Hello,

We sell household appliances under our own brand, through supermarkets and online, and have them made under contract. We want to add a robot vacuum cleaner for people in flats who are buying their first one. It has to be a cheap product: where price and features conflict, price wins. We plan for 100,000 a year.

It should clean hard floors and short carpet, along the walls and well toward the corners, for 90 minutes on a charge. The rating plate will say 14.4 V and 20 W. We want at least 700 Pa of suction with the intake blocked, and at least 250 ml of room for dust. Emptying it must need no tools.

It has to get under furniture and between chair legs, so it may be at most 95 mm high and 350 mm across the body, not counting soft parts that give way. The limit for mass is 2.5 kg. It should cross door sills of 15 mm. It must not fall down stairs, and it must notice furniture that it touches anywhere along its front half.

It has to work with accessories that we already sell. The adapter gives 19 V and 0.6 A through a 5.5 x 2.1 mm barrel plug. The dock has two sprung contacts, 58 mm apart and 46 mm behind the robot's front edge, whose tips rise to 12 mm above the floor. The dock and our remote control both signal in 38 kHz infrared.

Expect dust, hair and rough handling in heated homes. The product must meet IEC 60335-1 and 60335-2-2, and no finger may reach a turning fan, even with the dust container out. Owners should be able to change the battery and the parts that wear on the floor with a screwdriver at most.

Kind regards

The designer's answer:

**What the brief comes down to**

Ninety minutes at 20 W is 30 Wh. Four 18650 cells in series give the 14.4 V, and at 2.4 Ah they hold 34.6 Wh, or 1.7 hours.

I plan for 2.2 kg, which is 21.6 N on the floor. I estimate 7.6 N on each drive wheel and the remaining 6.4 N on a front caster. Low price means few motors and no part that needs adjusting.

**A plain slot instead of a roller**

A driven roller lifts more from carpet, and a 350 mm body has room for one. But it adds a sixth motor with its own gearbox and bearings, and perhaps 5 W that would have to come off the 12 W fan. I choose a plain suction slot of 9 x 70 mm, with two side brushes that sweep dirt toward it. Behind the slot a TPE scraper stands 0.2 mm above the floor. Carpet cleaning will be modest.

The side brushes also settle the diameter. In a square corner, a round body of radius R leaves R x 0.41 between its skin and the corner: 72 mm at the 350 limit, 64 mm at 310. The brushes have a radius of 71 mm, stand near the 45 degree lines and reach 42 mm beyond the body. At 310 mm, 22 mm of the corner stays unswept.

**Bin in the middle, fan behind, battery ahead**

The fan with its motor is 61 mm long. Stood on end over a bin of about 50 mm, it would make a stack of 111 mm, well over the 95 limit. So the fan lies behind the bin and draws through the bin's rear wall. The bin lifts out upward under a hinged lid. The 200 g pack lies ahead of the bin, where it outweighs the fan motor behind the axle and keeps the caster on the floor. The main board lies over the pack. The height comes to 85 mm, at the crown of two low ridges on the lid.

**Moving the air**

Air rises through the slot and a chimney in the bin, past a rubber flap, then through mesh, pleated filter and fan to 16 slots at the rear. The flap falls shut when the fan stops, so dust stays in when the bin is lifted.

The closed impeller is 50 mm across and turns at 15,000 rpm, a tip speed of 39 m/s. Density times speed squared is 1,850 Pa, and about half of that, 900 Pa, should appear as suction. A 40 mm impeller at the same speed would give only 580 Pa. I estimate 5.4 L/s, or 8.6 m/s through the slot.

Foam seals close the joints that open in use. Under the bin, 3 mm foam is squeezed into a 2 mm gap. Crossed bars with 4.3 mm gaps guard the fan's inlet, which is open to a hand when the bin is out.

**Wheels that drop without moving their motors**

The wheels must follow the floor when a sill lifts the belly. On a vertical slide, the motor, whose underside is 22 mm above the floor, would travel down through the belly and need an opening there. Instead the gear case itself is a trailing arm that swings about the motor's axis, and the motor only turns in place. The axle is 51.6 mm behind the pivot, so 25 degrees of swing gives 21.8 mm of drop.

A spring pulls with 6.1 N on a lug 37.5 mm above the pivot. That presses the wheel down with 6.1 x 37.5 / 51.6 = 4.4 N. The 7.6 N of weight exceeds this, so the arm rests on its upper stop in normal driving.

Three spur stages of 12:48, 12:48 and 12:42 give 56:1. A 4,500 rpm motor then turns the 68 mm wheel at 80 rpm, or 0.29 m/s. Drag of a tenth of the weight needs 1.1 N x 34 mm = 0.04 N m per wheel, against 0.12 rated and 0.45 peak. With a grip of 0.8 the tyre slips at 0.21 N m, before the motor stalls.

At peak torque the last gear's teeth carry 0.45 / 0.0168 = 27 N. With module 0.8, a 6 mm face and a form factor of 0.3, that is about 19 MPa in acetal. Module 0.5, as in the first two stages, would raise it to 48 MPa, too much for repeated shocks. The steel axle runs in two oiled bronze bushes.

**Getting over a sill**

At the front the belly slopes up at about 35 degrees, to 21 mm above the floor, so a 15 mm edge meets a ramp and lifts the nose. A skid on the caster fork and two ramps ahead of the slot help the rest across.

**Feeling furniture and seeing edges**

One bumper covers the front half and moves back 3 mm against two leaf springs. Two levers turn this into signals at slotted optical switches, which clear at half stroke. A dovetail at the middle turns a push from the side into a backward one, so the near switch trips. The robot cannot stop within 3 mm, so furniture still feels a light push. Five infrared sensors look out through the bumper's window for walls.

Three drop sensors watch the floor ahead. With the caster trailing, the front one is 31 mm ahead of its contact point, which leaves 0.11 s at full speed.

**Charging, wiring and current**

Two nickel-plated brass pads sit 58 mm apart and 46 mm behind the front edge. They are 18 mm long in the direction of travel, which covers the bumper's movement. Their faces are 9.6 mm above the floor, so the dock's tips are pressed in by 2.4 mm. Two infrared receivers face forward and two backward.

With all five motors stalled the robot draws 5.6 A: 1.1 for the wheels, 3.9 for the fan and 0.6 for the brushes. On a full pack, at 16.8 V, it could reach 6.3 A, above the main switch's 6 A, so the controller's cut-off for jammed motors must be shown to act in time. The pack plugs into the main board's underside, through the bay; the other leads run to the board's edges. Sockets are alike only where their pin-outs are the same, so swapped plugs do no electrical damage. The leads from the shell have folded slack beside the bin's well.

**Processes at 100,000 a year**

This volume pays for a mould for every housing. Most are ABS with walls of 2 to 3 mm and drafted sides. The windows are PC. The brush gear cases are PA6, because the acetal output shaft runs directly in them. Gears are moulded acetal. Axles and the caster stem are cold headed, leaf springs and charging pads stamped, and flat seals die cut. Motors, pack, switches, latch and filter are bought.

**Assembly and service**

The chassis takes the wheel arms, brush drives, fan and board from above. The shell is fitted out separately, plugged in, lowered and held by eight screws from below. The bumper then goes on from the front. For the owner, the brushes snap off, the caster pulls out, the battery door has two screws and the scraper three. A drive wheel or its tyre means opening the shell. Before release, each wheel drive must become a unit that the owner can change from below with a screwdriver; the model does not have this yet. The arm now lies between the chassis and a housing screwed on from above, and its motor reaches about 35 mm inward of the well's opening. Still to be worked out are a frame that comes out downward with the arm, its spring and its drop switch, an opening for the motor close beside the battery door, and a plug that the owner can part from below.

**Check against the brief**

- Height 95 mm: met, 85.
- Diameter 350 mm: met, about 310.
- Mass 2.5 kg: 2.2 planned; to be weighed.
- 90 minutes at 20 W: 1.7 hours calculated with a new pack; to be tested. It falls below 90 minutes once the pack has lost 13% of its capacity; the buyer must say whether a worn pack should still reach them, which takes cells of higher capacity.
- Suction 700 Pa: about 900 estimated; to be tested.
- Dust room 250 ml: not shown. About 310 lies ahead of the filter, but only about 150 of it below the flap. How full the bin gets in use is to be tested; if too little, the chimney must rise.
- Emptying without tools: met; lid latch, bin handle and cover catch work by hand.
- Sill of 15 mm: not shown. Square on, the tyres meet the edge at 56 degrees, which takes a grip of 1.5, not 0.8, unless their blocks hook on. Tread and wheel size must be worked out, then tested. Above about 0.14 N m at the wheel the arm swings down and may press its drop switch, so the controller heeds that switch only once the wheel also runs unloaded or the drop sensors see no floor.
- Stairs: to be tested. No drop sensor looks backward, so the controller reverses only along the way that the wheel encoders have just counted forward, or off the dock, which the instructions keep away from stairs.
- Touch along the front half: to be tested at the bumper's ends. Edges 21 to 28 mm high hit the chassis below it; sensing these is to be worked out.
- Adapter, dock and remote control: plug (5.5 x 2.1 mm) and contact positions met; signal to be tested, as is the draw from the adapter's 0.6 A, of which charging takes up to 0.55.
- Fan out of reach: met, 4.3 mm gaps against a 12 mm test finger. The rest of the standards is to be tested.
- Owner's service: met for battery, brushes, caster and scraper; missed for the tyres.
- Floors, walls and corners: pick-up to be tested. If short carpet stays dirty, the buyer must weigh a roller against the price.
- Dust, hair and rough handling: to be tested; strength in a drop is still to be worked out.
- Price: not costed; parts and moulds must be priced before release.

design.py (build123d, millimetres) builds the pieces and their assembly, and ends with product, the parts list, where each made piece names the folder of its shop programs. Its other words: bodies: what moves as one, the first standing still; joins: how the copies of a body hold; joints: a tree, each at 0 in the pose drawn; stops: copies that meet at the end of a range; couples: gears, screws, belts and cables; followers: pushed along until they touch; rolls: how it runs on the floor; springs: their two ends; cables: drawn only; order: each copy with the way it comes from, and how far; show: about six seconds of the product at work; along: threaded on before the wire is fixed; bends: pressed aside as the other moves; limbs: a latch, tab or flap that bends as part of its piece; yearly: how many are made in a year; spec: the ratings, loads, sizes and flows of such a product; drives: what moves each axis. Part 1 of 4:

FILE: design.py
"""Robot vacuum cleaner with two side brushes and a suction slot. x points forward, y left, z up."""

import math
from functools import cache

from build123d import *


def polar(radius, angle, about=(0, 0)):
    return (about[0] + radius * math.cos(math.radians(angle)), about[1] + radius * math.sin(math.radians(angle)))


def tan(angle):
    return math.tan(math.radians(angle))


def pairs(*spots):
    """Each spot on the left, then its twin on the right."""
    return [(x, side * y) for x, y in spots for side in SIDES]


SIDES = (1, -1)  # left, right
DRAFT, RIB_DRAFT = 1, 0.6
SHUT_DRAFT = 4  # of the edges at which the halves of a mould shut on each other
WALL, RIB = 3, 1.7
BLEND, THIN_BLEND, RIB_BLEND = 1.5, 1, 0.7  # inside corners of main walls, of walls of about 2 mm, and at the roots of ribs
GATE_ROOM, GATE_POCKET = 0.7, 8  # depth and width of the pocket that takes the vestige of a neighbour's gate

# Skin
BODY_R, HEIGHT, TOP = 155, 85, 83.5
SEAM_Z, BAND_Z = 37, 29.5  # lower edges of the silver wall and of the dark band
SHOULDER_R, SHOULDER_Z = 154.3, 76.5
RIM_R, RIM_IN, RIM_Z = 149, 141.5, 81
PLATE_R, PLATE_T, RING_R = 135, 2.5, 138.5
NOTCH_DEPTH, NOTCH_R, NOTCH_BLEND = 6.5, 18, 16
END_GAP = 2.5  # half the gap between bumper and shell
LID_X, LID_R, LID_FRONT, LID_CORNER = -8.5, 92, 65.5, 10
LID_GAP, SURROUND_W, SURROUND_TOP = 0.5, 5, 83.8
RIDGE = [(-66, 17, 47, -0.1), (-36, 16, 49, 0.4), (-6, 16, 53, 0.85), (22, 17, 58, 1.25), (44, 18, 61, 1.5), (55, 19, 61, 1.1), (63, 21, 56, -0.1)]  # x, inner y, outer y, rise
BUTTON_X, BUTTON_W, COLLAR_W, BUTTON_TOP = 98, 22, 26.5, 84
VENT_ANGLES, VENT_ARC, VENT_H, VENT_Z, VENT_PITCH, VENT_ROWS = (-16.8, -5.6, 5.6, 16.8), 9.8, 3, 45.5, 7.7, 4
EYE_ANGLE, EYE_W, EYE_TOP = 134.5, 18, 54
SOCKET_ANGLE, SOCKET_W, SOCKET_TOP, SOCKET_Z = -120, 15.5, 52, 46
WINDOW_ANGLE, WINDOW_Z, WINDOW_T = 81, (42, 74), 1.2  # the bumper's window runs right round the front
WINDOW_GATES = (-123.5, 0, 123.5)  # y of its three gates
BUMPER_Z, BUMPER_T, BUMPER_TRAVEL = 30, 2.8, 3
GLIDE_YS, GLIDE_W = (42, 106, 140), 4  # runners under the bumper's lip

# Chassis and shell inside
BELLY, BELLY_R, DECK, PANEL = 10, 128, 78.7, 2.2  # PANEL: the deck's thickness where it seats the button and the latch
FLOOR, DECK_UNDER, DECK_SEAT = BELLY + WALL, DECK - WALL, DECK - PANEL
EXHAUST, FAN_LEAD = ((-74.5, 60), (-139.8, 60)), (-104, -60)  # walls of the chamber that leads the fan's air to the vents, and the notch for its lead
NOSE_R, NOSE_FLAT, LEDGE_Z = 143.8, 141, 32.5  # front wall behind the bumper, with a flat at each end, and the ledge that the bumper's strip hooks under
SIDE_TRAVEL, STOP_X = 2.5, 9  # how far a side hit pushes the bumper's end in, and where its end lugs rest against the ledge
GUIDE_W, GUIDE_ANGLE = 10, 35  # dovetail at the strip's middle, whose flanks turn a push from the side into one backward
TOWERS = pairs((121, 50), (69, 113), (-72, 106), (-118, 40))
TOWER_Z, TOWER_SEAT = 37, 34.5
PLATE_BOSSES, PLATE_SEAT = pairs(*(polar(116, a) for a in (30, 80, 145))), 74.5
STRIP_R, STRIP_ANGLES, STRIP_T, STRIP_BOSS = 149.6, (32, 56, 80), 2, 5.4
STRIP_SCREWS = pairs(*(polar(STRIP_R, a) for a in STRIP_ANGLES))
LEAF_X, LEAF_Z, LEAF_W, LEAF_T, LEAF_SCREW_Y, LEAF_PEG_Y = 142.2, 71.5, 8, 0.2, 7, 13
LEAF_START, LEAF_ROOT, LEAF_BEND_R, LEAF_ANGLE, LEAF_TIP_ANGLE, LEAF_TIP = 3.2, 17, 2, 4, 40, 4
LEVER_AT, LEVER_Z, LEVER_T, LEVER_TIP_ANGLE, LEVER_NOSE = (128, 29), 34, 3, 21.5, 2.5
LEVER_POST_TOP, LEVER_SPRING_X, LEVER_SPRING_L, LEVER_SPRING_D, LEVER_SPRING_WIRE = 40.2, 102.5, 22, 6.4, 0.4
OPTO_X, OPTO_Z, OPTO_PITCH, FLAG_LAP = 109, 21.5, 19, 1.2  # FLAG_LAP: the flag clears the beam at half of its 2.5 mm stroke
OPTO_SCREWS = pairs(*((OPTO_X + k * OPTO_PITCH / 2, LEVER_AT[1]) for k in (1, -1)))

# Thread-forming screws of 2.9 and 2.2
BIG_PILOT, BIG_CLEAR, BIG_BOSS = 2.3, 3.3, 6.2
SMALL_PILOT, SMALL_CLEAR, SMALL_BOSS, NECK = 1.75, 2.6, 4.8, 4.4
PIN, PIN_PRESS, PIN_RUN = 2, 1.97, 2.12  # 2 mm steel pins and their holes

# Lid hinge and latch
HINGE_X, HINGE_Z, HINGE_Y, HINGE_W, HINGE_PIN_L, LID_SWING = 74, 78.5, 38, 20, 28, 100
HINGE_R, HINGE_TAIL = (9.9, 13.9), 16.8
BIN_KEEP, KEEP_PLAY = (36, 8), 0.3  # where the lid's ribs keep the bin down; the play leaves the latch its 1.2 mm of overtravel
LATCH_X, STRIKER_Z = -92, 74.5

# Wheel drive
PINION, SHIFT = 12, 0.3
FINE, COARSE = 0.5, 0.8  # modules
WHEEL_GEAR, AXLE_GEAR = 48, 42
GEAR_1, GEAR_2 = (-k * FINE * (PINION + WHEEL_GEAR) / 2 for k in (1, 2))
AXLE_AT = GEAR_2 - COARSE * (PINION + AXLE_GEAR) / 2
WHEEL_D, WHEEL_W, TRACK, RIM_D, TREADS = 68, 16, 238, 58, 24
PIVOT_X, PIVOT_Z, ARM_Y, ARM_SWING = 42, WHEEL_D / 2, 89.5, 25
AXLE_X = PIVOT_X + AXLE_AT
ARM_NOSE, ARM_TAIL, ARM_WALL, ARM_SPLIT, ARM_W, ARM_EAR_T = 14.6, 20.2, 2.1, 12, 20, 4
ARM_STEP, ARM_WAIST, ARM_END = 8.6, 15.6, 9.5  # inboard of the axle gear the case is slim, to clear a sill that is met at an angle
ARM_EARS = pairs((-9, 18.2), polar(22.9, 135, (AXLE_AT, 0)))
BARREL_D, TRUNNION_D, LUG_BACK, LUG_T, LUG_HOLE = 28.4, 8, 3, 3, 37.5
AXLE_D, AXLE_HEX, HEX_Z, AXLE_ENDS = 4.96, 7, (14.4, 17.4), (2, 37)
KNURL_D, KNURL_Z = 4.5, 27.5  # the axle's end is stepped, so that its knurl passes the bush
BUSH_D, BUSH_L, BUSH_Z = 8, 8, (1, 17.6)  # ISO 2795 5 x 8 x 8
WHEEL_MID = TRACK / 2 - ARM_Y
WHEEL_MOTOR_D, WHEEL_MOTOR_L, MOTOR_SCREW_PITCH = 24.4, 30.8, 17
ARM_WELL, TYRE_WELL = (-33, 58.5, 88.6, 111), (-46, 31.5, 109, 129)
HOUSING_SCREWS, HOUSING_TIES, EAR_T = [(-41.6, 96), (67, 93), (-14, 137.6)], [(6.5, 0), (-6.5, 0), (0, -6.5)], 2.4
ROOF_Z, ROOF_T, ROOF_BLEND, HOOD_Z, ROOF_RIB_H, GUSSET_H, EAR_W = 57.5, 2.3, 1.2, 73.6, 9, 14, 10.4
SPRING_Y, SPRING_L, SPRING_D, SPRING_WIRE, ANCHOR_TOP = ARM_Y + ARM_SPLIT - LUG_T / 2, 74.8, 6.4, 0.7, 72.2
HOOK_X, EYELET_D, ANCHOR_D = PIVOT_X - 1, 2.4, 4.6  # the spring's hooks bear on the back of the lug's eyelet and on the back of the post
ANCHOR_X = HOOK_X - SPRING_L + ANCHOR_D / 2
DROP_X, DROP_T, DROP_PEGS = 24.3, 5.3, 6.5  # face, thickness and hole pitch of the wheel-drop switch
DROP_STROKE, DROP_PRESS = 2.1, 1.4  # it switches at 0.8; the dropped arm presses it by DROP_PRESS
DROP_SCREW, DROP_PEG = ((DROP_X - 5, SPRING_Y + side * DROP_PEGS / 2) for side in SIDES)

# Side brushes
BRUSH_AT, BRUSH_R, BRUSH_ANGLE, BRUSH_OFFSET, BRUSH_SLOPE, BRUSH_ARMS = (87, 91), 71, -68, 9, 7.5, 3
BRUSH_ARM_L, TUFT_ROOT, TUFT_D, HUB_D, HUB_Z, SQUARE = 29, 19, 2.2, 24, (6.6, 17), 5
TUFT_TIP = (1.3, 11)
# Their gearboxes
BRUSH_GEAR, BRUSH_OUT = 40, 44
BRUSH_2 = polar(FINE * (PINION + BRUSH_OUT) / 2, -118)
BRUSH_1 = polar(FINE * (PINION + BRUSH_GEAR) / 2, -63, BRUSH_2)
BRUSH_MOTOR = polar(FINE * (PINION + BRUSH_GEAR) / 2, 0, BRUSH_1)
BRUSH_LOBES = [((0, 0), 13.7), (BRUSH_2, 12.8), (BRUSH_1, 12.8), (BRUSH_MOTOR, 13.4)]
BRUSH_EARS = [polar(17.8, 118), polar(16.9, 207, BRUSH_2), polar(17.5, -95, BRUSH_MOTOR)]
CASE_Z, CASE_TOP, CASE_WALL, CASE_EAR, JOURNAL = 22, 36.5, 1.7, 1.9, 7.4
BRUSH_PLANES, BRUSH_MOTOR_PITCH, DISH_Z = (24.2, 28.2, 32.2), 16, 19.2

# Caster, battery, pads and switch
CASTER_X, CASTER_TRAIL, ROLLER_D, ROLLER_W, CASTER_WELL, CASTER_ROOF, CASTER_BOSS = 113, 7, 18, 12, 34.5, 24.5, 46.5
STEM_D, STEM_NECK, STEM_TIP, STEM_Z, STEM_COLLAR = 4, 3.2, 2, (18.6, 48.5), (23, 24.2)
STEM_JOURNAL, STEM_SHOULDER = 28, 44  # the greased stem runs on its journal and its tip, and bears the load on the small shoulder under the tip
LEAD_IN_D, LEAD_IN_L, LEAD_IN_ANGLE = 2.5, 0.6, 20  # a cone at each mouth of the tip's bore eases the stem's O-ring in and out
BAY, BAY_Z, BAY_T = (53.3, 90.7, -45, 45), 50.5, 2.4
PACK, PACK_Y, PACK_Z, PACK_PAD = (37, 70, 37), 9.3, 12.4, (30, 36, 1.5)  # the pack's plug hangs to its right, on a lead long enough to take the pack out first
BAY_X = (BAY[0] + BAY[1]) / 2
DOOR_SCREWS, DOOR_T, DOOR_SEAT = pairs((BAY_X, BAY[3] + 10.3)), 1.8, 12.6
PAD_AT, PAD_L, PAD_W, PAD_T, PAD_LEG, PAD_TAB = (109, 29), 18, 12, 0.4, 6, 2.5
SWITCH_AT, SWITCH_Z = (-62, -78), 16
LABEL, LABEL_DEPTH = (-58, -14, -35, 35), 0.3  # recess in the belly for the rating label
JACK_FACE, JACK_W, JACK_H, JACK_L = BODY_R - 2, 9, 10, 13

# Air path
SLOT = (20.5, 29.5, -35, 35)  # 5.4 L/s rise through it at 8.6 m/s
SLOT_X = (SLOT[0] + SLOT[1]) / 2
NOZZLE_LIP, NOZZLE_Z, NOZZLE_TOP, NOZZLE_SCREWS = 7, 17, 19, pairs((SLOT_X, 44))
SCRAPER_LIP, SCRAPER_Z, SCRAPER_SCREWS, STRIP_SEAT = 0.2, 13.3, [(6.9, y) for y in (-32, 0, 32)], 12
BIN, BIN_Z, BIN_LINE, BIN_TOP, BIN_WALL, CHIMNEY_Z = (-62, 41, -46, 46), 21, 62, 70, 2.2, 48
BIN_X = (BIN[0] + BIN[1]) / 2
COVER_Z, HANDLE_T, HANDLE_L, HANDLE_Y = 71.4, 4.2, 38, 35.7
HANDLE_Z = COVER_Z + BIN_WALL + HANDLE_T / 2
COVER_HINGE_Y, COVER_HINGE_XS, KNUCKLE_W, COVER_PIN_L, COVER_SWING = -49.8, (BIN_X - 30, BIN_X + 30), 12, 18, 180
CATCH_Y, CATCH_Z, CATCH_W, CATCH_T, CATCH_BARB, CATCH_LIP = BIN[3] + 1.2, 51.4, 18, 1.7, 0.8, 4  # the cover's thumb catch
WELL, WELL_CORNER, GUIDE_PLAY = (-63.7, 42.7, -49.25, 49.25), 6, 0.3
FILTER_W, FILTER_H, FILTER_D, FILTER_Z, FILTER_RIB, FILTER_LIP = 82, 43, 14.6, 45.8, -42, (26, 12)
FAN_X, FAN_Z, PORT_D = -87.1, 43, 32
IMPELLER_D, EYE_D, BLADES, BLADE_Z, BLADE_GROOVE, IMPELLER_HUB = 50, 28, 9, (6.2, 15.2), 0.4, 12.2
TONGUE_R, VOLUTE_TOP, VOLUTE_BOTTOM, VOLUTE_MOUTH = 26.5, 31.4, 28.4, 34  # two spirals, each with its outlet
SCROLL_WALL, SCROLL_SPLIT, SCROLL_H, SCROLL_PAD = 1.6, 1.8, 19.8, 23
GUARD_H, GUARD_BAR, GUARD_PITCH = 4.4, 1.5, 5.8
SCROLL_EARS = [polar(32.6, 0), polar(34.3, 45), polar(31.7, 180), polar(32.3, 225)]
MOUNT_Y, MOUNT_Z, MOUNT_BACK, GROMMET_H = 21.5, 35, 7.5, 6
FAN_MOTOR_D, FAN_MOTOR_L, CRADLE_X, FAN_RING = 27.7, 38, -115, (33, 27, 8)

# Boards
BOARD_X, BOARD_Z, BOARD_L, BOARD_W, BOARD_T, SMALL_T = 82, 57, 66, 130, 1.6, 1.2
BOARD_HOLES, BOARD_POSTS = pairs((-19.5, 29), (5, 29)), pairs((106, 48))
BUTTON_BOARD_Z, BUTTON_HOLES, BUTTON_BOARD = 70.8, pairs((0, 17.5)), (-22, 11, -21.5, 21.5)
BUTTON_TRAVEL, BUTTON_PLAY = 0.25, 0.4  # the button rests on its switch, with play under the deck
BUTTON_FLANGE = DECK_SEAT - BUTTON_PLAY
SENSOR_R, SENSOR_Z, SENSOR_BOARD, SENSOR_HOLES = 130, 62.4, (-9, 9, -11.5, 11.5), pairs((-4.5, 8))
EYE_Y, EYE_Z, TUBE_BORE, TUBE_END, HOLDER_W = 3.2, SENSOR_Z - SMALL_T - 2, 3.3, 20, 18
WALL_ANGLES, DOCK_ANGLES, RECEIVER_R, RECEIVER_Z = (0, 45, -45, 70, -70), (11.5, -11.5), 134.5, 38
CLIFF_R, CLIFF_ANGLES, CLIFF_Z, CLIFF_HOLES, CLIFF_EYES = 137.1, (0, 68.5, -68.5), 28.8, pairs((-2.5, 11)), pairs((0, 3.2))
CLIFF_BOARD = [(-10, -8), (-6, -14.5), (0.5, -14.5), (3.4, -7), (3.4, 7), (0.5, 14.5), (-6, 14.5), (-10, 8)]
# Sockets of the main board: x, y, the way of the row, pins. Only sockets with the same pin-out are alike in series and pins
SOCKETS = {"button": (-20, 59.5, 0, 4), "left wheel": (-4.5, 59.5, 0, 8), "left brush": (8.7, 59.5, 0, 2), "left sensors": (22, 59.5, 0, 7),
           "right wheel": (-4.5, -59.5, 180, 8), "right brush": (8.7, -59.5, 180, 2), "right sensors": (22, -59.5, 180, 8),
           "left floor": (27.5, 38, 270, 6), "right floor": (27.5, -38, 270, 5), "pads": (27.5, -26, 270, 2),
           "left rear": (-27.5, 42, 90, 3), "right rear": (-27.5, -4, 90, 3), "socket": (-27.5, -22, 90, 2),
           "battery": (-10, -35, 0, 3), "switch": (-28, -51, 0, 2), "fan": (-18.8, -54, 180, 2)}
PINOUT = {"battery": ["BAT", "GND", "NTC"], "switch": ["FUSED", "VM"], "socket": ["SOCKET", "GND"], "pads": ["PADS", "GND"], "fan": ["VM", "FAN"],  # the nets, from pin 1
          "left wheel": ["L_A", "L_B", "GND", "+3V3", "L_ENC1", "L_ENC2", "L_DROP", "GND"], "right wheel": ["R_A", "R_B", "GND", "+3V3", "R_ENC1", "R_ENC2", "R_DROP", "GND"],
          "left brush": ["VM", "L_BRUSH"], "right brush": ["VM", "R_BRUSH"],
          "left sensors": ["+3V3", "GND", "EMIT", "L_WALL2", "L_WALL1", "L_DOCK", "GND"], "right sensors": ["+3V3", "GND", "EMIT", "R_WALL2", "R_WALL1", "R_DOCK", "WALL0", "GND"],
          "left floor": ["+3V3", "GND", "EMIT", "L_BUMP", "L_CLIFF", "CLIFF0"], "right floor": ["R_CLIFF", "R_BUMP", "EMIT", "GND", "+3V3"],
          "left rear": ["+3V3", "GND", "L_REAR"], "right rear": ["+3V3", "GND", "R_REAR"], "button": ["+3V3", "GND", "KEY", "LIGHT"]}
SERIES = dict.fromkeys(SOCKETS, "PH") | {"right sensors": "ZH", "pads": "XH", "socket": "XH", "battery": "VH", "switch": "VH", "fan": "Micro-Fit"}
UPRIGHT = {"PH": (2, 6), "ZH": (1.5, 4.5), "XH": (2.5, 7)}  # pitch and height of the JST series
VH_PITCH, VH_H, VH_CRIMP, VH_AXIS = 3.96, 11, 7, 4.9  # pitch; an upright socket's height; how far from a lying one's pins its wires end, and how high they lie
FIT_PITCH, FIT_CRIMP, FIT_AXIS = 3, 10.4, 3.8  # the same of the lying Molex Micro-Fit, whose two wires lie one over the other
FIT_PEG, FIT_PEG_AT = 3, 4.32  # hole for its peg, ahead of pin 1
PACK_PLUG = (BOARD_X + SOCKETS["battery"][0], SOCKETS["battery"][1])  # this one is on the underside, and is reached through the bay
SMALL_SOCKET_H, SENSOR_SOCKET, CLIFF_SOCKET, SH_PITCH = 3, (-5.5, 0), (-6, 0), 1
SENSOR_PLUGS = {"wall": (SENSOR_SOCKET, UPRIGHT["ZH"][0], 4), "receiver": (SENSOR_SOCKET, UPRIGHT["ZH"][0], 3), "drop": (CLIFF_SOCKET, SH_PITCH, 4)}  # place, pitch, pins


# Sketches and features that the pieces share

def oblong(x0, x1, y0, y1, r=0, grow=0):
    with BuildSketch() as s:
        with Locations(((x0 + x1) / 2, (y0 + y1) / 2)):
            size = abs(x1 - x0) + 2 * grow, abs(y1 - y0) + 2 * grow
            RectangleRounded(*size, r) if r else Rectangle(*size)
    return s.sketch


def centred(length, width, r=0, at=(0, 0)):
    return oblong(at[0] - length / 2, at[0] + length / 2, at[1] - width / 2, at[1] + width / 2, r)


def discs(d, *spots):
    with BuildSketch() as s:
        with Locations(*(spots or [(0, 0)])):
            Circle(d / 2)
    return s.sketch


def outline(points, r=0):
    with BuildSketch() as s:
        with BuildLine():
            Polyline(*points, close=True)
        make_face()
        if r:
            fillet(s.vertices(), r)
    return s.sketch


def belt(*circles):
    """The outline of a band drawn counter-clockwise round circles, each (centre, radius)."""
    leave = [math.degrees(math.atan2(b[1] - a[1], b[0] - a[0]) - math.acos((r - q) / math.dist(a, b))) for (a, r), (b, q) in zip(circles, circles[1:] + circles[:1])]
    with BuildSketch() as s:
        with BuildLine():
            for k, (centre, r) in enumerate(circles):
                after, q = circles[(k + 1) % len(circles)]
                CenterArc(centre, r, leave[k - 1], (leave[k] - leave[k - 1]) % 360)
                Line(polar(r, leave[k], centre), polar(q, leave[k], after))
        make_face()
    return s.sketch


def link(a, b, width):
    return belt((a, width / 2), (b, width / 2))


def frame(first, *holes):
    with BuildSketch() as s:
        add(first)
        for hole in holes:
            add(hole, mode=Mode.SUBTRACT)
    return s.sketch


def tapered(sketches, z0, z1, draft=DRAFT, on=Plane.XY, r0=0, r1=0):
    """Solids extruded from z0 to z1, whose sides lean in by the draft on the way; r0 and r1 round the edges of those two ends."""
    base, solids = on.offset(z0), []
    way = base.z_dir * math.copysign(1, z1 - z0)
    for sketch in sketches if isinstance(sketches, list) else [sketches]:
        for face in sketch.faces():
            solid = Solid.extrude(base.location * face, way * abs(z1 - z0))
            sides = [f for f in solid.faces() if abs(f.normal_at().dot(way)) < 0.5]
            solid = solid.draft(sides, Plane(base.origin, z_dir=way), draft) if draft else solid
            for r, end in ((r0, 0), (r1, -1)):
                if r:
                    solid = solid.fillet(r, solid.faces().sort_by(Axis(base.origin, way))[end].edges())
            solids.append(solid)
    return solids


def blend(radius):
    """Rounds the corners in which the last feature meets the piece."""
    fillet(edges(Select.NEW), radius)


def pad(sketches, z0, z1, draft=DRAFT, on=Plane.XY, r0=0, r1=0, root=0):
    add(tapered(sketches, z0, z1, draft, on, r0, r1))
    if root:
        blend(root)


def pocket(sketches, z0, z1, draft=DRAFT, on=Plane.XY, r0=0, r1=0):
    add(tapered(sketches, z0, z1, draft, on, r0, r1), mode=Mode.SUBTRACT)


def seat(sketch, floor, mouth, on=Plane.XY, grip=2.9):
    """A hole that grips: straight over the last of its depth, and drafted from there to its mouth."""
    straight = floor + math.copysign(grip, mouth - floor)
    add(tapered(sketch, floor, straight, 0, on) + tapered(sketch, straight, mouth, -DRAFT, on), mode=Mode.SUBTRACT)


def turned(points, rounds=(), arc=360):
    """A solid of revolution about Z from (radius, z) points, centred on +X; rounds: (index, radius)."""
    with BuildPart() as p:
        with BuildSketch(Plane.XZ.rotated((0, 0, -arc / 2))) as s:
            add(outline(points))
            for k, r in rounds:
                fillet(s.vertices().sort_by_distance((*points[k], 0))[0], r)
        revolve(axis=Axis.Z, revolution_arc=arc)
    return p.part


def radial(angle, radius=0):
    return Rot(0, 0, angle) * Pos(radius, 0, 0)


def spots_at(place, spots):
    return [tuple((place * Pos(*spot)).position)[:2] for spot in spots]


def mirrored(part, about=Plane.XZ):
    with BuildPart() as p:
        add(mirror(part, about, mode=Mode.PRIVATE))
    return p.part


ACROSS = Plane.XZ  # sketches in x and z; a height on it is -y
AHEAD = Plane.YZ  # sketches in y and z; a height on it is x


def skin_r(z):
    """Radius of the silver wall, which leans in toward the top."""
    return BODY_R + (SHOULDER_R - BODY_R) * (z - SEAM_Z) / (SHOULDER_Z - SEAM_Z)


def top_outline(radius):
    """A circle with the notch at the front."""
    grow = radius - PLATE_R
    with BuildSketch() as s:
        Circle(radius)
        with Locations((PLATE_R - NOTCH_DEPTH + NOTCH_R, 0)):
            Circle(NOTCH_R - grow, mode=Mode.SUBTRACT)
        fillet([v for v in s.vertices() if v.X > 0 and abs(v.Y) > 1], NOTCH_BLEND + grow)
    return s.sketch


def lid_outline(grow):
    with BuildSketch() as s:
        with Locations((LID_X, 0)):
            Circle(LID_R + grow)
        add(oblong(LID_FRONT + grow, BODY_R, -BODY_R, BODY_R), mode=Mode.SUBTRACT)
        fillet([v for v in s.vertices() if v.X > 0], LID_CORNER + grow)
    return s.sketch


def gear(module, teeth):
    """Involute teeth at 20 degrees, the first on +X. Pinions are shifted out and wheels in."""
    shift, pressure, pitch = SHIFT if teeth == PINION else -SHIFT, math.radians(20), module * teeth / 2
    base, tip, root = pitch * math.cos(pressure), pitch + module * (1 + shift), pitch - module * (1.25 - shift)
    involute = lambda a: math.tan(a) - a
    thick = module * (math.pi / 2 + 2 * shift * math.tan(pressure) - 0.1)
    half = lambda r: math.degrees(thick / 2 / pitch + involute(pressure) - involute(math.acos(base / max(r, base))))
    start = max(base, root)
    with BuildLine() as tooth:
        for side in SIDES:
            ThreePointArc(*(polar(r, side * half(r)) for r in (start, (start + tip) / 2, tip)))
            if root < start:
                Line(polar(root, side * half(root)), polar(start, side * half(start)))
        Line(polar(tip, -half(tip)), polar(tip, half(tip)))
        Line(polar(root, half(root)), polar(root, 360 / teeth - half(root)))
    return Face(Wire([edge.rotate(Axis.Z, 360 * k / teeth) for k in range(teeth) for edge in tooth.edges()]))


def meshing(turn, at, teeth, other, other_teeth):
    """The turn of a gear at other that meshes with one turned by turn."""
    line = math.degrees(math.atan2(other[1] - at[1], other[0] - at[0]))
    return line + 180 + 180 / other_teeth - (turn - line) * teeth / other_teeth


# Chassis

BAND_R = BODY_R - 0.3
NOSE_IN = NOSE_R - 2.7
LEDGE_R = skin_r(LEDGE_Z) - BUMPER_T - BUMPER_TRAVEL  # the bumper's back stop
STEP_X = (SEAM_Z - LEDGE_Z) * tan(SHUT_DRAFT) - END_GAP  # foot of the step from the ledge up to the seam, which leans
STRIP_IN, LUG_TOP = STRIP_R - STRIP_BOSS / 2, LEDGE_Z - 0.3


def flatted(radius, flat):
    """A disc with a flat on the left and on the right."""
    return frame(discs(2 * radius), *(oblong(-200, 200, side * flat, side * 200) for side in SIDES))


def dovetail(x0, x1, play=0):
    """It narrows toward the front."""
    half = lambda x: GUIDE_W / 2 + play - (x - STRIP_IN) * tan(GUIDE_ANGLE)
    return outline([(x0, -half(x0)), (x1, -half(x1)), (x1, half(x1)), (x0, half(x0))])


def behind_step(play=0):
    """The layer between the ledge and the seam, behind the step from the one to the other."""
    return tapered(oblong(-200, STEP_X + play, -200, 200), LEDGE_Z, SEAM_Z, SHUT_DRAFT)[0]


@cache
def chassis_skin():
    with BuildPart() as p:
        add(turned([(0, BELLY), (BELLY_R, BELLY), (BAND_R - 0.2, BAND_Z - 1), (BAND_R, SEAM_Z), (0, SEAM_Z)], [(1, 20), (2, 3)]))
        with BuildPart(mode=Mode.SUBTRACT):  # the front half stands back, for the bumper
            pad(oblong(STEP_X, 200, -200, 200), LEDGE_Z, 0, -DRAFT)
            pocket(flatted(NOSE_R, NOSE_FLAT), LEDGE_Z, -1)
            pad(oblong(-END_GAP - 1, 200, -200, 200), LEDGE_Z, SEAM_Z, 0)
            add(behind_step(), mode=Mode.SUBTRACT)
    return p.part


@cache
def chassis_room():
    with BuildPart() as p:
        add(turned([(0, FLOOR), (BELLY_R - 1, FLOOR), (BAND_R - WALL - 0.2, BAND_Z + 0.6), (BAND_R - WALL, SEAM_Z + 1), (0, SEAM_Z + 1)], [(1, 17), (2, BLEND)]))
        with BuildPart(mode=Mode.SUBTRACT):
            pad(oblong(-END_GAP - WALL, 200, -200, 200), SEAM_Z + 1, 0, -DRAFT)
            pocket(flatted(NOSE_IN + 0.1, NOSE_FLAT - 2.5), SEAM_Z + 2, -1)
        fillet([e for e in p.edges(Select.NEW) if e.bounding_box().max.Z < BAND_Z and e.center().X > 0], BLEND)
    return p.part


def wheel_well(side, grow=0):
    (x0, x1, y0, y1), (u0, u1, v0, v1) = ARM_WELL, TYRE_WELL
    corners = [(x0 - grow, y0 - grow), (x1 + grow, y0 - grow), (x1 + grow, y1 + grow), (u1 + grow, y1 + grow), (u1 + grow, v1 + grow), (u0 - grow, v1 + grow), (u0 - grow, v0 - grow), (x0 - grow, v0 - grow)]
    return outline([(x, side * y) for x, y in corners], 2 + grow / 2)


def saddles(side):
    """Bores of the arm's barrel and trunnion, half in the chassis and half in the housing."""
    at = (PIVOT_X, PIVOT_Z)
    return tapered(discs(BARREL_D + 0.3, at), -side * (ARM_WELL[2] - 4), -side * (ARM_WELL[2] + 2), 0, ACROSS) + tapered(discs(TRUNNION_D + 0.3, at), -side * (ARM_WELL[3] - 2), -side * (ARM_WELL[3] + 4), 0, ACROSS)


def door_outline(grow):
    with BuildSketch() as s:
        add(oblong(*BAY, 3 + grow, 2.4 + grow))
        add(link(*DOOR_SCREWS, 12.4 + 2 * grow))
    return s.sketch


def exhaust_walls(start, width=2):
    """They begin so far from the centre of the bin well's rear corners."""
    corners = [polar(start, 135, (WELL[0] + WELL_CORNER, WELL[3] - WELL_CORNER)), *EXHAUST]
    with BuildSketch() as s:
        for side in SIDES:
            with BuildLine():
                FilletPolyline([(x, side * y) for x, y in corners], radius=4)
                offset(amount=width / 2)
            make_face()
    return s.sketch


def brush_spots(spots):
    return pairs(*((BRUSH_AT[0] + x, BRUSH_AT[1] + y) for x, y in spots))


MOUNTS = pairs((FAN_X - MOUNT_BACK, MOUNT_Y))
BOARD_SCREWS = [(BOARD_X + x, y) for x, y in BOARD_HOLES]
CLIFFS = [radial(a, CLIFF_R) for a in CLIFF_ANGLES]
CLIFF_SCREWS = [spot for place in CLIFFS for spot in spots_at(place, CLIFF_HOLES)]
RECEIVERS = [radial(side * EYE_ANGLE, RECEIVER_R) for side in SIDES]
RECEIVER_SCREWS, RECEIVER_PEGS = ([spots_at(place, SENSOR_HOLES)[k] for place in RECEIVERS] for k in (0, 1))
SCRAPER_SEAT = (1.4, 14.8, -43.5, 43.5)
CLIFF_SEAT = CLIFF_Z - 1.6


@cache
def chassis_hollows():
    """The wells and bays that open toward the floor."""
    dish = turned([(0, 0), (25 + BELLY, 0), (25 + BELLY - DISH_Z, DISH_Z), (0, DISH_Z)], [(2, 3)])
    return [*tapered([wheel_well(side) for side in SIDES], PIVOT_Z, 5, -DRAFT),
            *tapered(oblong(*BAY, BLEND), BAY_Z, 5, -DRAFT, r0=BAY_T / 2),
            *tapered(door_outline(0.25), BELLY + DOOR_T, 5, -DRAFT),
            *tapered(discs(9.8, *DOOR_SCREWS), DOOR_SEAT + DOOR_T, 5, -DRAFT),
            *tapered(discs(CASTER_WELL, (CASTER_X, 0)), CASTER_ROOF, 5, -DRAFT, r0=THIN_BLEND),
            *tapered(discs(6.4, *TOWERS), TOWER_SEAT - 1, 5, -RIB_DRAFT),
            *tapered(discs(3.4, *pairs(LEVER_AT)), LEVER_Z - 4, 5, -RIB_DRAFT),
            *tapered(centred(26, 20, 2, SWITCH_AT), SWITCH_Z, 5, -3, r0=THIN_BLEND),
            *tapered(oblong(*LABEL, 3), BELLY + LABEL_DEPTH, 5, -3),
            tapered(oblong(*SCRAPER_SEAT, 1), SCRAPER_Z, 5, -DRAFT, r0=RIB_BLEND)[0] - tapered(discs(NECK, *SCRAPER_SCREWS), SCRAPER_Z, STRIP_SEAT, 0),
            *tapered(oblong(*SLOT, 4.8, 2.8), NOZZLE_Z, 5, -DRAFT),
            *tapered([place * centred(7.2, 14, 2) for place in CLIFFS], CLIFF_SEAT, 5, -RIB_DRAFT),
            *(Pos(*at) * dish for at in pairs(BRUSH_AT))]


@cache
def over_floor():
    """Reaches halfway into the chassis's floor and wall."""
    return turned([(0, BELLY + 1.3), (BELLY_R - 2, BELLY + 1.3), (BELLY_R + 6, BELLY + 5.9), (BAND_R - 1.5, BAND_Z), (BAND_R - 1.5, 70), (0, 70)])


def stand(sketches, top, draft, root, edge=0):
    """Walls that stand on the chassis's floor, rounded at their root and their top edge."""
    with BuildPart(mode=Mode.PRIVATE) as walls:
        pad(sketches, top, BELLY - 1, -draft, r0=edge)
        add(over_floor(), mode=Mode.INTERSECT)
    add(walls.part)
    blend(root)


@cache
def make_chassis():
    housing_screws = pairs(*HOUSING_SCREWS)
    mount_top, brush_top = MOUNT_Z + GROMMET_H / 2, CASE_TOP - CASE_EAR
    with BuildPart() as p:
        add(chassis_skin())
        add(chassis_room(), mode=Mode.SUBTRACT)
        with BuildPart():  # ledge for the bumper's strip, notched for its lugs and for the bumper's bosses
            pad(frame(discs(2 * LEDGE_R), oblong(-200, STOP_X, -200, 200)), LEDGE_Z, BUMPER_Z + 0.3, 0)
            reach = STRIP_BOSS / 2 + SIDE_TRAVEL
            pocket([oblong(x - reach - 2.3, 200, y - reach, y + reach) for x, y in STRIP_SCREWS], 20, 40, 0)
            pocket([flatted(NOSE_IN + 1, NOSE_FLAT - 1), dovetail(NOSE_R - 1, LEDGE_R + 1, 0.2)], 20, 40, 0)
        # Walls and ribs on the floor
        stand([wheel_well(side, WALL) for side in SIDES], PIVOT_Z, DRAFT, BLEND)
        stand(oblong(*BAY, BLEND + WALL, WALL), BAY_Z + BAY_T, DRAFT, WALL, 1.5 * BAY_T)
        stand(discs(CASTER_WELL + 5.2, (CASTER_X, 0)), CASTER_ROOF + 2.5, DRAFT, THIN_BLEND, THIN_BLEND + 2.5)
        stand(centred(30.4, 24.4, 4, SWITCH_AT), SWITCH_Z + 2, 3, BLEND, THIN_BLEND + 2)
        stand(oblong(*SLOT, 6.5, 4.8), NOZZLE_Z, DRAFT, BLEND)
        stand(oblong(*SCRAPER_SEAT, 3, 2), SCRAPER_Z + 2.2, DRAFT, THIN_BLEND, THIN_BLEND)
        stand(exhaust_walls(WELL_CORNER + WALL + 1.6), SEAM_Z, RIB_DRAFT, THIN_BLEND)
        pocket(exhaust_walls(0, 3), SEAM_Z - 0.1, SEAM_Z + 1, 0)
        stand([centred(RIB, 2 * y, 0.5, (x, 0)) for x, y in ((-50, 66), (-28, 87), (-6, 87))], BIN_Z, RIB_DRAFT, RIB_BLEND)
        with BuildPart():  # all else that stands on the floor
            base = BELLY - 1
            pad(link(*DOOR_SCREWS, 17.6), BELLY + DOOR_T + 2.6, base, -DRAFT)
            pad(discs(14, *DOOR_SCREWS), DOOR_SEAT + DOOR_T + 2, base, -DRAFT)
            pad(discs(BIG_BOSS, *DOOR_SCREWS), DOOR_SEAT + 12, base, -DRAFT)
            pad(discs(10.4, *TOWERS), TOWER_Z + 0.5, base, -RIB_DRAFT)
            pad(discs(7, *pairs(LEVER_AT)), LEVER_Z, base, -RIB_DRAFT)
            pad(discs(NECK, *pairs(LEVER_AT)), LEVER_POST_TOP, LEVER_Z, -RIB_DRAFT)
            pad(discs(SMALL_BOSS, *SCRAPER_SCREWS), STRIP_SEAT + 7.5, SCRAPER_Z, -DRAFT)
            pad(link(*NOZZLE_SCREWS, SMALL_BOSS), NOZZLE_Z, base, -DRAFT)
            pad([place * centred(10.8, 17.6, 3) for place in CLIFFS], CLIFF_SEAT, base, -RIB_DRAFT)
            pad(discs(SMALL_BOSS, *CLIFF_SCREWS), CLIFF_Z, base, -RIB_DRAFT)
            with Locations(*pairs(BRUSH_AT)):
                add(turned([(0, base), (38.8 - base, base), (39 - CASE_Z, CASE_Z - 0.2), (0, CASE_Z - 0.2)], [(2, 5.6)]))
            pad(discs(BIG_BOSS, *brush_spots(BRUSH_EARS)), brush_top, base, -RIB_DRAFT)
            pad(discs(BIG_BOSS, *housing_screws), PIVOT_Z, base, -RIB_DRAFT)
            pad([link((x, side * y), (x + dx, side * (y + dy)), RIB) for (x, y), (dx, dy) in zip(HOUSING_SCREWS, HOUSING_TIES) for side in SIDES], PIVOT_Z - 1, base, -RIB_DRAFT)
            pad(discs(SMALL_BOSS, *OPTO_SCREWS), OPTO_Z, base, -DRAFT)
            pad([discs(SMALL_BOSS, *BOARD_SCREWS), discs(2.4, *pairs((BAY_X, BAY[3] + 1)))], BOARD_Z, BAY_Z + 0.5, -DRAFT)
            pad([centred(*size, 0.3, at) for at in BOARD_POSTS for size in ((6, 1.2), (1.2, 6))], BOARD_Z, base, -RIB_DRAFT)
            pad(discs(SMALL_BOSS, *RECEIVER_SCREWS), RECEIVER_Z, base, -RIB_DRAFT)
            pad(discs(3.6, *RECEIVER_PEGS), RECEIVER_Z, base, -RIB_DRAFT)
            pad(discs(2, *RECEIVER_PEGS), RECEIVER_Z + 2, RECEIVER_Z, 0)
            pad([radial(a, 146.8) * centred(5, RIB, 0.4, (0, side * y)) for a, y in ((EYE_ANGLE, 9.5), (-EYE_ANGLE, 9.5), (SOCKET_ANGLE, 8.5)) for side in SIDES], SOCKET_TOP - 2, base, -RIB_DRAFT)
            pad(radial(SOCKET_ANGLE, JACK_FACE - JACK_L - 7.1) * centred(14, 2, 0.5), SOCKET_Z - 2, base, -RIB_DRAFT)  # backs the socket against the plug's push
            pad([link(*MOUNTS, RIB), *(link(at, (CRADLE_X, at[1] * 0.85), RIB - 0.1) for at in MOUNTS)], FAN_Z - 17, base, -RIB_DRAFT)
            pad(discs(6.6, *MOUNTS), mount_top - GROMMET_H, base, -RIB_DRAFT)
            pad(discs(NECK, *MOUNTS), mount_top, mount_top - GROMMET_H, 0)
            pad(centred(1.8, 40, 0.5, (CRADLE_X, 0)), FAN_Z - 5, base, -RIB_DRAFT)
            pad([oblong(-50, 20, y - RIB / 2, y + RIB / 2) for y in (-64, 64)] + [oblong(-125, -50, y - RIB / 2, y + RIB / 2) for y in (-94, 94)], BIN_Z - 1, base, -RIB_DRAFT)
            add(over_floor(), mode=Mode.INTERSECT)
        pad(discs(7.4, (CASTER_X, 0)), CASTER_BOSS, CASTER_ROOF, -2, root=THIN_BLEND)
        add(chassis_hollows(), mode=Mode.SUBTRACT)
        pad([centred(7, RIB, 0.4, (x, PACK_Y - PACK[1] / 2 - 0.3 - RIB / 2)) for x in (BAY[0] + 2, BAY[1] - 2)], BAY_Z + 0.5, PACK_Z + 5, RIB_DRAFT)  # locate the pack
        ramp = outline([(SLOT[1] + 3.1, BELLY + 0.5), (SLOT[1] + 3.1, NOZZLE_LIP), (SLOT[1] + 12, BELLY + 0.5)])  # lift the nozzle's lip over a sill
        for y in (-24, 24):
            pad(ramp, y - RIB / 2, y + RIB / 2, 0, ACROSS)
        with BuildPart(mode=Mode.SUBTRACT):  # seats, openings and pilot holes
            add([bore for side in SIDES for bore in saddles(side)])
            pad(discs(FAN_RING[0], (0, FAN_Z)), CRADLE_X - 3, CRADLE_X + 3, 0, AHEAD)
            pad(centred(24, 48, 2, (FAN_X + 10, 12)), FLOOR - 0.7, FLOOR + 1, -30)
            pad(discs(7.6, *TOWERS), TOWER_Z - 1, TOWER_Z + 1, 0)  # registers for the shell's bosses
            pad(discs(BIG_CLEAR, *TOWERS), TOWER_SEAT - 2, TOWER_Z, 0)
            pad(discs(12, *pairs(BRUSH_AT)), DISH_Z - 1, CASE_Z + 1, 0)
            pad(discs(STEM_D + 0.15, (CASTER_X, 0)), CASTER_ROOF - 1, STEM_JOURNAL + 0.5, 0)
            pad(discs(STEM_D + 0.15, (CASTER_X, 0)), STEM_JOURNAL + 0.5, STEM_SHOULDER)
            pad(discs(STEM_TIP + 0.12, (CASTER_X, 0)), STEM_SHOULDER - 1, CASTER_BOSS + 1, 0)
            for mouth, way in ((STEM_SHOULDER, 1), (CASTER_BOSS, -1)):
                pad(discs(LEAD_IN_D, (CASTER_X, 0)), mouth, mouth + way * LEAD_IN_L, LEAD_IN_ANGLE)
            pad(discs(STEM_D + 1, (CASTER_X, 0)), CASTER_ROOF, CASTER_ROOF + 0.9, 30)
            pad(centred(19, 12.9, 0, SWITCH_AT), SWITCH_Z - 1, SWITCH_Z + 3, 0)  # cut-out of a KCD1 rocker switch
            pad([centred(PAD_LEG + 0.2, 1.3, 0, (x, y + side * (PAD_W / 2 - 0.65))) for x, y in pairs(PAD_AT) for side in SIDES], BELLY - 1, FLOOR + 1, 0)
            pad(centred(14, 13, 2, PACK_PLUG), BAY_Z - 1, BAY_Z + 4, 0)  # the battery's socket hangs through here
            pad(centred(5, 12, 0, FAN_LEAD), SEAM_Z - 3.5, SEAM_Z + 1, -5)
            pad(discs(BIG_PILOT, *DOOR_SCREWS), DOOR_SEAT, DOOR_SEAT + 10.4, 0)
            pad(discs(SMALL_PILOT, *SCRAPER_SCREWS), STRIP_SEAT - 1, STRIP_SEAT + 6, 0)
            for d, spots, floor in ((BIG_PILOT, housing_screws + brush_spots(BRUSH_EARS), 24.5), (SMALL_PILOT, OPTO_SCREWS, 14), (SMALL_PILOT, NOZZLE_SCREWS, 11.7),
                                    (SMALL_PILOT, CLIFF_SCREWS, 22), (SMALL_PILOT, RECEIVER_SCREWS, 30), (SMALL_PILOT, pairs(LEVER_AT), LEVER_Z - 2)):
                pad(discs(d, *spots), floor, LEVER_POST_TOP + 1, 0)
            pad(discs(SMALL_PILOT, *BOARD_SCREWS), BAY_Z + 1, BOARD_Z + 1, 0)
            pad(discs(SMALL_PILOT, *MOUNTS), 29, mount_top + 1, 0)
            pad(discs(3.4, *MOUNTS), 27, 5, -RIB_DRAFT)
            pad(discs(3.2, *housing_screws[:4], *brush_spots(BRUSH_EARS[1:])), 22.5, 5, -RIB_DRAFT)
    return p.part


# Upper shell

SENSORS = [radial(a, SENSOR_R) for a in WALL_ANGLES + DOCK_ANGLES]
SENSOR_PEGS, SENSOR_SCREWS = ([spots_at(place, SENSOR_HOLES)[k] for place in SENSORS] for k in (0, 1))
BUTTON_SCREWS = [(BUTTON_X + x, y) for x, y in BUTTON_HOLES]
WELL_BOTTOM = BIN_Z + 0.5


def vents():
    chord = lambda a: BODY_R * math.sin(math.radians(a))
    return [oblong(chord(a - VENT_ARC / 2), chord(a + VENT_ARC / 2), z - VENT_H / 2, z + VENT_H / 2, 1) for a in VENT_ANGLES for z in (VENT_Z + k * VENT_PITCH for k in range(VENT_ROWS))]


def well_bays():
    """Outline and floor of the bays for the bin's hinges and its catch, which let it in one way round only."""
    return [*((oblong(x - COVER_PIN_L / 2 - 1, x + COVER_PIN_L / 2 + 1, COVER_HINGE_Y - 4.8, WELL[2] + 2, THIN_BLEND), BIN_LINE - 1) for x in COVER_HINGE_XS),
            (oblong(BIN_X - CATCH_W / 2 - 1.5, BIN_X + CATCH_W / 2 + 1.5, WELL[3] - 2, CATCH_Y + CATCH_T + CATCH_LIP + 2.3, THIN_BLEND), CATCH_Z - 8)]


def well_ribs():
    """Ramps that centre the bin."""
    lean = (BIN_LINE - BIN_Z) * tan(DRAFT)

    def ramp(wall, face, top, foot):
        wall, face = wall + math.copysign(0.5, wall), face + math.copysign(GUIDE_PLAY, face)
        return outline([(wall, WELL_BOTTOM), (wall, top), (face, foot), (face - math.copysign((foot - WELL_BOTTOM) * tan(RIB_DRAFT), face), WELL_BOTTOM)])
    front, rear = ramp(WELL[1], BIN[1] - lean + 0.1, 54, BIN_Z + 6), ramp(WELL[0], BIN[0] - 0.4, BIN_TOP + 1, BIN_LINE + 2.5)
    sides = [ramp(wall, face - math.copysign(lean - 0.1, face), 54, BIN_Z + 6) for wall, face in zip(WELL[2:], BIN[2:])]
    return [*(rib for y in (-28, 28) for rib in tapered([front, rear], y - RIB / 2, y + RIB / 2, 0, ACROSS)),
            *(rib for x in COVER_HINGE_XS for rib in tapered(sides, x - RIB / 2, x + RIB / 2, 0, AHEAD))]


def rear_notches():
    """For the receivers' windows and the socket; each has its width at half height, and its sides lean"""
    return [tapered(radial(angle, BODY_R) * centred(10, width - (top - SEAM_Z) * tan(SHUT_DRAFT)), top, 30, -SHUT_DRAFT)[0]
            for angle, width, top in ((EYE_ANGLE, EYE_W, EYE_TOP), (-EYE_ANGLE, EYE_W, EYE_TOP), (SOCKET_ANGLE, SOCKET_W, SOCKET_TOP))]


def front_notches():
    """For the sensors and the bumper's levers."""
    return [*tapered([radial(a, NOSE_R) * centred(7.6, 14 if a in WALL_ANGLES else 11) for a in WALL_ANGLES + DOCK_ANGLES], SENSOR_Z + 1, 30, -SHUT_DRAFT),
            *tapered([radial(side * 18.3, NOSE_R) * centred(9, 29) for side in SIDES], LEVER_Z + 5, 30, -SHUT_DRAFT)]


def inlet_notch():
    """In the well's rear wall, for the fan's inlet."""
    return tapered(oblong(WELL[0] - 5, WELL[0] + 0.5, -22, 22), FAN_Z + 22, BELLY, -SHUT_DRAFT)[0]


def gate_pocket():
    """Under the ring, at the top plate's gate; it is cored through the deck."""
    return tapered(oblong(-GATE_POCKET / 2, GATE_POCKET / 2, PLATE_R - 2, PLATE_R + 0.2 + GATE_ROOM), DECK + 2, DECK_UNDER - 1, -SHUT_DRAFT)[0]


@cache
def shell_room():
    inner = lambda z: skin_r(z) - WALL
    with BuildPart() as p:
        add(turned([(0, 20), (inner(20), 20), (inner(75.1), 75.1), (RIM_R - 1.1, RIM_Z - WALL), (RIM_IN + WALL, RIM_Z - WALL), (RIM_IN + WALL - 0.1, DECK_UNDER), (0, DECK_UNDER)],
                   [(2, BLEND), (3, BLEND), (4, BLEND), (5, RIB_BLEND)]))
        with BuildPart(mode=Mode.SUBTRACT):
            pad(oblong(-END_GAP - WALL, 200, -200, 200), 19, 90, -RIB_DRAFT)
            pocket(discs(2 * (NOSE_R - WALL) + 0.5), 18, DECK_UNDER, r1=BLEND)
    return p.part


@cache
def shell_skin():
    with BuildPart() as p:
        add(turned([(0, SEAM_Z), (BODY_R, SEAM_Z), (SHOULDER_R, SHOULDER_Z), (RIM_R, RIM_Z), (RIM_IN, RIM_Z), (RIM_IN - 0.1, DECK), (0, DECK)], [(2, 2), (3, 2), (4, 0.5)]))
        pocket(oblong(-END_GAP, 200, -200, 200), SEAM_Z, 90, -RIB_DRAFT)
        with BuildPart():  # the front wall, behind the bumper
            pad(discs(2 * NOSE_R), LEDGE_Z, DECK)
            add(behind_step(0.1), mode=Mode.SUBTRACT)
            pocket(oblong(-200, -END_GAP - 1, -200, 200), SEAM_Z, 90, 0)
    return p.part

@cache
def make_shell():
    with BuildPart() as p:
        add(shell_skin())
        add(shell_room(), mode=Mode.SUBTRACT)
        with BuildPart():  # bevelled ring round the top plate
            pad(top_outline(RING_R), DECK - 1, DECK + 1.2, 0)
            pad(top_outline(RING_R), DECK + 1.2, TOP - 0.6, 37)
            pocket(top_outline(PLATE_R + 0.2), DECK - 2, TOP, -DRAFT)
        pad(centred(COLLAR_W, COLLAR_W, 6, (BUTTON_X, 0)), DECK - 1, BUTTON_TOP - 0.2)
        pocket(centred(BUTTON_W + 0.6, BUTTON_W + 0.6, 4.3, (BUTTON_X, 0)), DECK_SEAT - 0.1, HEIGHT, -DRAFT)
        pocket(vents(), -BODY_R - 1, -BODY_R + 20, 0, AHEAD)
        add(rear_notches(), mode=Mode.SUBTRACT)
        pad(oblong(*WELL, WELL_CORNER + WALL, WALL), DECK - 0.5, WELL_BOTTOM, RIB_DRAFT, root=BLEND)
        with BuildPart():
            pad(exhaust_walls(WELL_CORNER + 1), SEAM_Z, RIM_Z, -RIB_DRAFT)
            add(turned([(0, 30), (BODY_R - 1.5, 30), (BODY_R - 2, 75.5), (RIM_R, DECK - 0.3), (0, DECK - 0.3)]), mode=Mode.INTERSECT)
        blend(RIB_BLEND)
        for bay, floor in well_bays():
            pad(offset(bay, 2.2, mode=Mode.PRIVATE), DECK - 0.5, floor - 2, RIB_DRAFT, r1=THIN_BLEND + 1.5, root=THIN_BLEND)
            pocket(bay, DECK, floor, RIB_DRAFT, r1=RIB_BLEND)
        pocket([centred(BUTTON_W + 4, BUTTON_W + 4, 5.5, (BUTTON_X, 0)), oblong(FAN_X - 2, WELL[0] - WALL - BLEND - 0.3, -36, 10, 2), centred(11, 12, 1, (LATCH_X, 0))], DECK_SEAT, DECK_UNDER - 1, -5)
        pocket(oblong(*WELL, WELL_CORNER), DECK, BELLY, RIB_DRAFT)
        add(well_ribs())
        add([inlet_notch(), gate_pocket(), *front_notches()], mode=Mode.SUBTRACT)
        pad(discs(7.1, *TOWERS), TOWER_Z - 1, DECK - 1, -RIB_DRAFT, root=RIB_BLEND)
        pocket(discs(3.9, *TOWERS), TOWER_Z + 9, DECK + 1, -RIB_DRAFT)
        pocket(discs(BIG_PILOT, *TOWERS), TOWER_Z - 2, TOWER_Z + 10, 0)
        pad(discs(9, *PLATE_BOSSES), PLATE_SEAT, DECK - 1, -DRAFT)
        pocket(discs(SMALL_BOSS + 0.4, *PLATE_BOSSES), PLATE_SEAT + 1.8, DECK + 1, 0)
        pocket(discs(SMALL_CLEAR, *PLATE_BOSSES), PLATE_SEAT - 1, DECK, 0)
        pad(discs(SMALL_BOSS, *SENSOR_SCREWS), SENSOR_Z, DECK - 1, -RIB_DRAFT)
        pad(discs(3.4, *SENSOR_PEGS), SENSOR_Z, DECK - 1, -RIB_DRAFT)
        pad(discs(2, *SENSOR_PEGS), SENSOR_Z - 2, SENSOR_Z, 0)
        pad(discs(SMALL_BOSS, *BUTTON_SCREWS), BUTTON_BOARD_Z + SMALL_T, DECK - 1, -DRAFT)
        pocket(discs(SMALL_PILOT, *SENSOR_SCREWS), SENSOR_Z - 1, SENSOR_Z + 8, 0)
        pocket(discs(SMALL_PILOT, *BUTTON_SCREWS), BUTTON_BOARD_Z, DECK + 1, 0)
        pad([centred(6, HINGE_PIN_L + 4, 1, at) for at in pairs((HINGE_X, HINGE_Y))], DECK_UNDER - 0.4, DECK - 1, -DRAFT)
        pocket([oblong(HINGE_X - HINGE_R[1] - 0.4, HINGE_X + 10.2, y - HINGE_W / 2 - 0.3, y + HINGE_W / 2 + 0.3) for y in (HINGE_Y, -HINGE_Y)], 70, DECK + 1, 0)
        for side in SIDES:
            pocket(link((HINGE_X, HINGE_Z), (HINGE_X, TOP), PIN_RUN + 0.08), side * (HINGE_Y - HINGE_PIN_L / 2 - 0.3), side * (HINGE_Y + HINGE_PIN_L / 2 + 0.3), 0, ACROSS)
        pocket(centred(7.2, 9.2, 0, (LATCH_X, 0)), 70, DECK + 1, 0)  # cut-out of the push-push latch
        pad([oblong(LEAF_X - 6.6, LEAF_X - 0.6, y - 2.2, y + 2.2, 0.5) for y in (LEAF_SCREW_Y, -LEAF_SCREW_Y)], LEAF_Z - 2.4, DECK - 1, -DRAFT)
        pocket(oblong(-20, 20, LEAF_Z - LEAF_W / 2 - 0.4, TOP), LEAF_X, BODY_R, 0, AHEAD)
        pad(discs(2, (LEAF_PEG_Y, LEAF_Z), (-LEAF_PEG_Y, LEAF_Z)), LEAF_X - 0.5, LEAF_X + 1.2, 0, AHEAD)
        pocket(discs(SMALL_PILOT, (LEAF_SCREW_Y, LEAF_Z), (-LEAF_SCREW_Y, LEAF_Z)), LEAF_X - 8, LEAF_X + 1, 0, AHEAD)
    return p.part


@cache
def make_top_plate():
    under = TOP - PLATE_T
    with BuildPart() as p:
        pad(top_outline(PLATE_R), DECK, TOP)
        fillet(p.faces().sort_by(Axis.Z)[-1].edges(), 1)
        pocket(top_outline(PLATE_R - 1.6), DECK - 1, under)
        pocket([lid_outline(LID_GAP + SURROUND_W + 0.15), centred(COLLAR_W + 0.2, COLLAR_W + 0.2, 6.1, (BUTTON_X, 0))], DECK, HEIGHT, 0)
        pad(discs(SMALL_BOSS, *PLATE_BOSSES), PLATE_SEAT + 1.8, under + 0.5, -RIB_DRAFT)
        pocket(discs(SMALL_PILOT, *PLATE_BOSSES), PLATE_SEAT, under + 0.9, 0)
        pocket([centred(10, HINGE_W + 1.4, 0, (HINGE_X - 1, y)) for y in (HINGE_Y, -HINGE_Y)], under + 0.6, DECK, 0)
        keepers = pairs(*((HINGE_X, HINGE_Y + k * (HINGE_W / 2 + 2.4)) for k in (1, -1)))  # over the hinge pins
        pad([centred(4, 1.6, 0, at) for at in keepers], HINGE_Z + PIN_RUN / 2, under + 0.5, 0)
    return p.part


def hinge_notches():
    """Room under the surround for the lid's arms and pins."""
    return tapered([centred(length, width, 0, at) for length, width, x in ((16, HINGE_W + 1.6, HINGE_X), (10, HINGE_PIN_L + 1, HINGE_X + 2.5)) for at in pairs((x, HINGE_Y))], DECK - 1, SURROUND_TOP - 1.8, 3)


@cache
def make_lid_surround():
    outer, under = LID_GAP + SURROUND_W, SURROUND_TOP - 1.8
    with BuildPart() as p:
        pad(lid_outline(outer), TOP - PLATE_T, SURROUND_TOP, 0)
        pad(lid_outline(outer + 2.5), DECK, TOP - PLATE_T, 0)  # flange under the top plate
        pocket(lid_outline(LID_GAP), SURROUND_TOP, DECK - 1, RIB_DRAFT)
        fillet(p.faces().sort_by(Axis.Z)[-1].edges(), 0.8)
        pocket(lid_outline(outer - 1.6), under, DECK - 1, -DRAFT)
        add(hinge_notches(), mode=Mode.SUBTRACT)
    return p.part


def ridge(side, top):
    """One of the two low ridges that rise toward the hinge."""
    with BuildPart() as p:
        for x, inner, outer, rise in RIDGE:
            with BuildSketch(AHEAD.offset(x)):
                with BuildLine():
                    foot, crown = top - 0.3, top + rise
                    a, b, c, d = (side * y for y in (inner - 1, inner + 7, outer - 14, outer + 2))
                    Bezier((a, foot), ((a + b) / 2, foot), ((a + b) / 2, crown), (b, crown))
                    Line((b, crown), (c, crown))
                    Bezier((c, crown), ((c + d) / 2, crown), ((c + d) / 2, foot), (d, foot))
                    Polyline((d, foot), (d, foot - 0.5), (a, foot - 0.5), (a, foot))
                make_face()
        loft()
    return p.part


def hinge_arm():
    """A swan neck about its pin. With the lid open, its tail lies up against the deck."""
    (inner, outer), deck = HINGE_R, DECK_UNDER - HINGE_Z
    with BuildSketch() as opened:
        add(oblong(-HINGE_TAIL - 1, 2 - inner, deck - 4.2, deck))
        add(discs(2 * HINGE_TAIL), mode=Mode.INTERSECT)
        add(belt(((0, 0), 2.6), ((-inner, deck - 2.1), 2)))
    with BuildSketch() as s:
        add(frame(discs(2 * outer), discs(2 * inner)))
        add(oblong(-20, 6, -20, TOP - 1.2 - HINGE_Z), mode=Mode.INTERSECT)
        add(Rot(0, 0, LID_SWING) * opened.sketch)
    return Pos(HINGE_X, HINGE_Z) * s.sketch


@cache
def make_lid():
    under, (keep_x, keep_y) = TOP - PLATE_T, BIN_KEEP
    with BuildPart() as p:
        pad(lid_outline(0), TOP - 0.8, TOP, 0)
        fillet(p.faces().sort_by(Axis.Z)[-1].edges(), 0.6)
        pad(lid_outline(0), TOP - 0.8, under, 25)
        pad(frame(lid_outline(0), oblong(LID_X - 20, 200, -200, 200)), TOP - 0.8, under)
        add([ridge(side, TOP) for side in SIDES])
        add([ridge(side, under) for side in SIDES], mode=Mode.SUBTRACT)
        pad([centred(9, HINGE_W + 3, 0, at) for at in pairs((HINGE_X - HINGE_R[1] - 1, HINGE_Y))], under, under + 1.6, -10)  # full wall at the arms' roots
        with BuildPart():  # ribs whose feet keep the bin down on the nozzle's seal, clear of its handle
            low, web = COVER_Z + BIN_WALL + KEEP_PLAY, under - 2.4
            pad([oblong(-60, 50, side * keep_y - RIB / 2, side * keep_y + RIB / 2) for side in SIDES], under + 0.5, low - 1)
            add(tapered(outline([(-52, under + 0.5), (-40, web), (keep_x - 6, web), (keep_x - 4, low), (keep_x + 3, low), (keep_x + 5, under + 0.5)]), -20, 20, 0, ACROSS), mode=Mode.INTERSECT)
        for side in SIDES:
            pad(hinge_arm(), side * (HINGE_Y - HINGE_W / 2), side * (HINGE_Y + HINGE_W / 2), 0.7, ACROSS)
        pocket(discs(PIN_PRESS, (HINGE_X, HINGE_Z)), -LID_R, LID_R, 0, ACROSS)
        head = [(0.4, STRIKER_Z), (1.4, STRIKER_Z + 1.3), (1.4, STRIKER_Z + 1.7), (0.85, STRIKER_Z + 2.1), (0.95, under + 0.5)]  # striker of the latch
        pad(outline(head + [(-y, z) for y, z in reversed(head)]), LATCH_X - 1.5, LATCH_X + 1.5, 0, AHEAD)
    return p.part


@cache
def make_button():
    with BuildPart() as p:
        pad(centred(BUTTON_W, BUTTON_W, 4), BUTTON_FLANGE, BUTTON_TOP)
        fillet(p.faces().sort_by(Axis.Z)[-1].edges(), 0.8)
        pad(centred(BUTTON_W + 3, BUTTON_W + 3, 5), BUTTON_FLANGE - 1.2, BUTTON_FLANGE, 0)
        fillet(p.faces().filter_by_position(Axis.Z, BUTTON_FLANGE - 0.1, BUTTON_FLANGE + 0.1)[0].inner_wires()[0].edges(), 0.3)
        pocket(centred(BUTTON_W - 2.8, BUTTON_W - 2.8, 2.6), BUTTON_FLANGE - 2, BUTTON_TOP - 1.8, r1=RIB_BLEND)
        pad(discs(2.2), DECK_SEAT + 0.5, BUTTON_TOP - 1, -DRAFT, root=0.4)
    return p.part


# Bumper

def bumper_in(z):
    return skin_r(z) - BUMPER_T
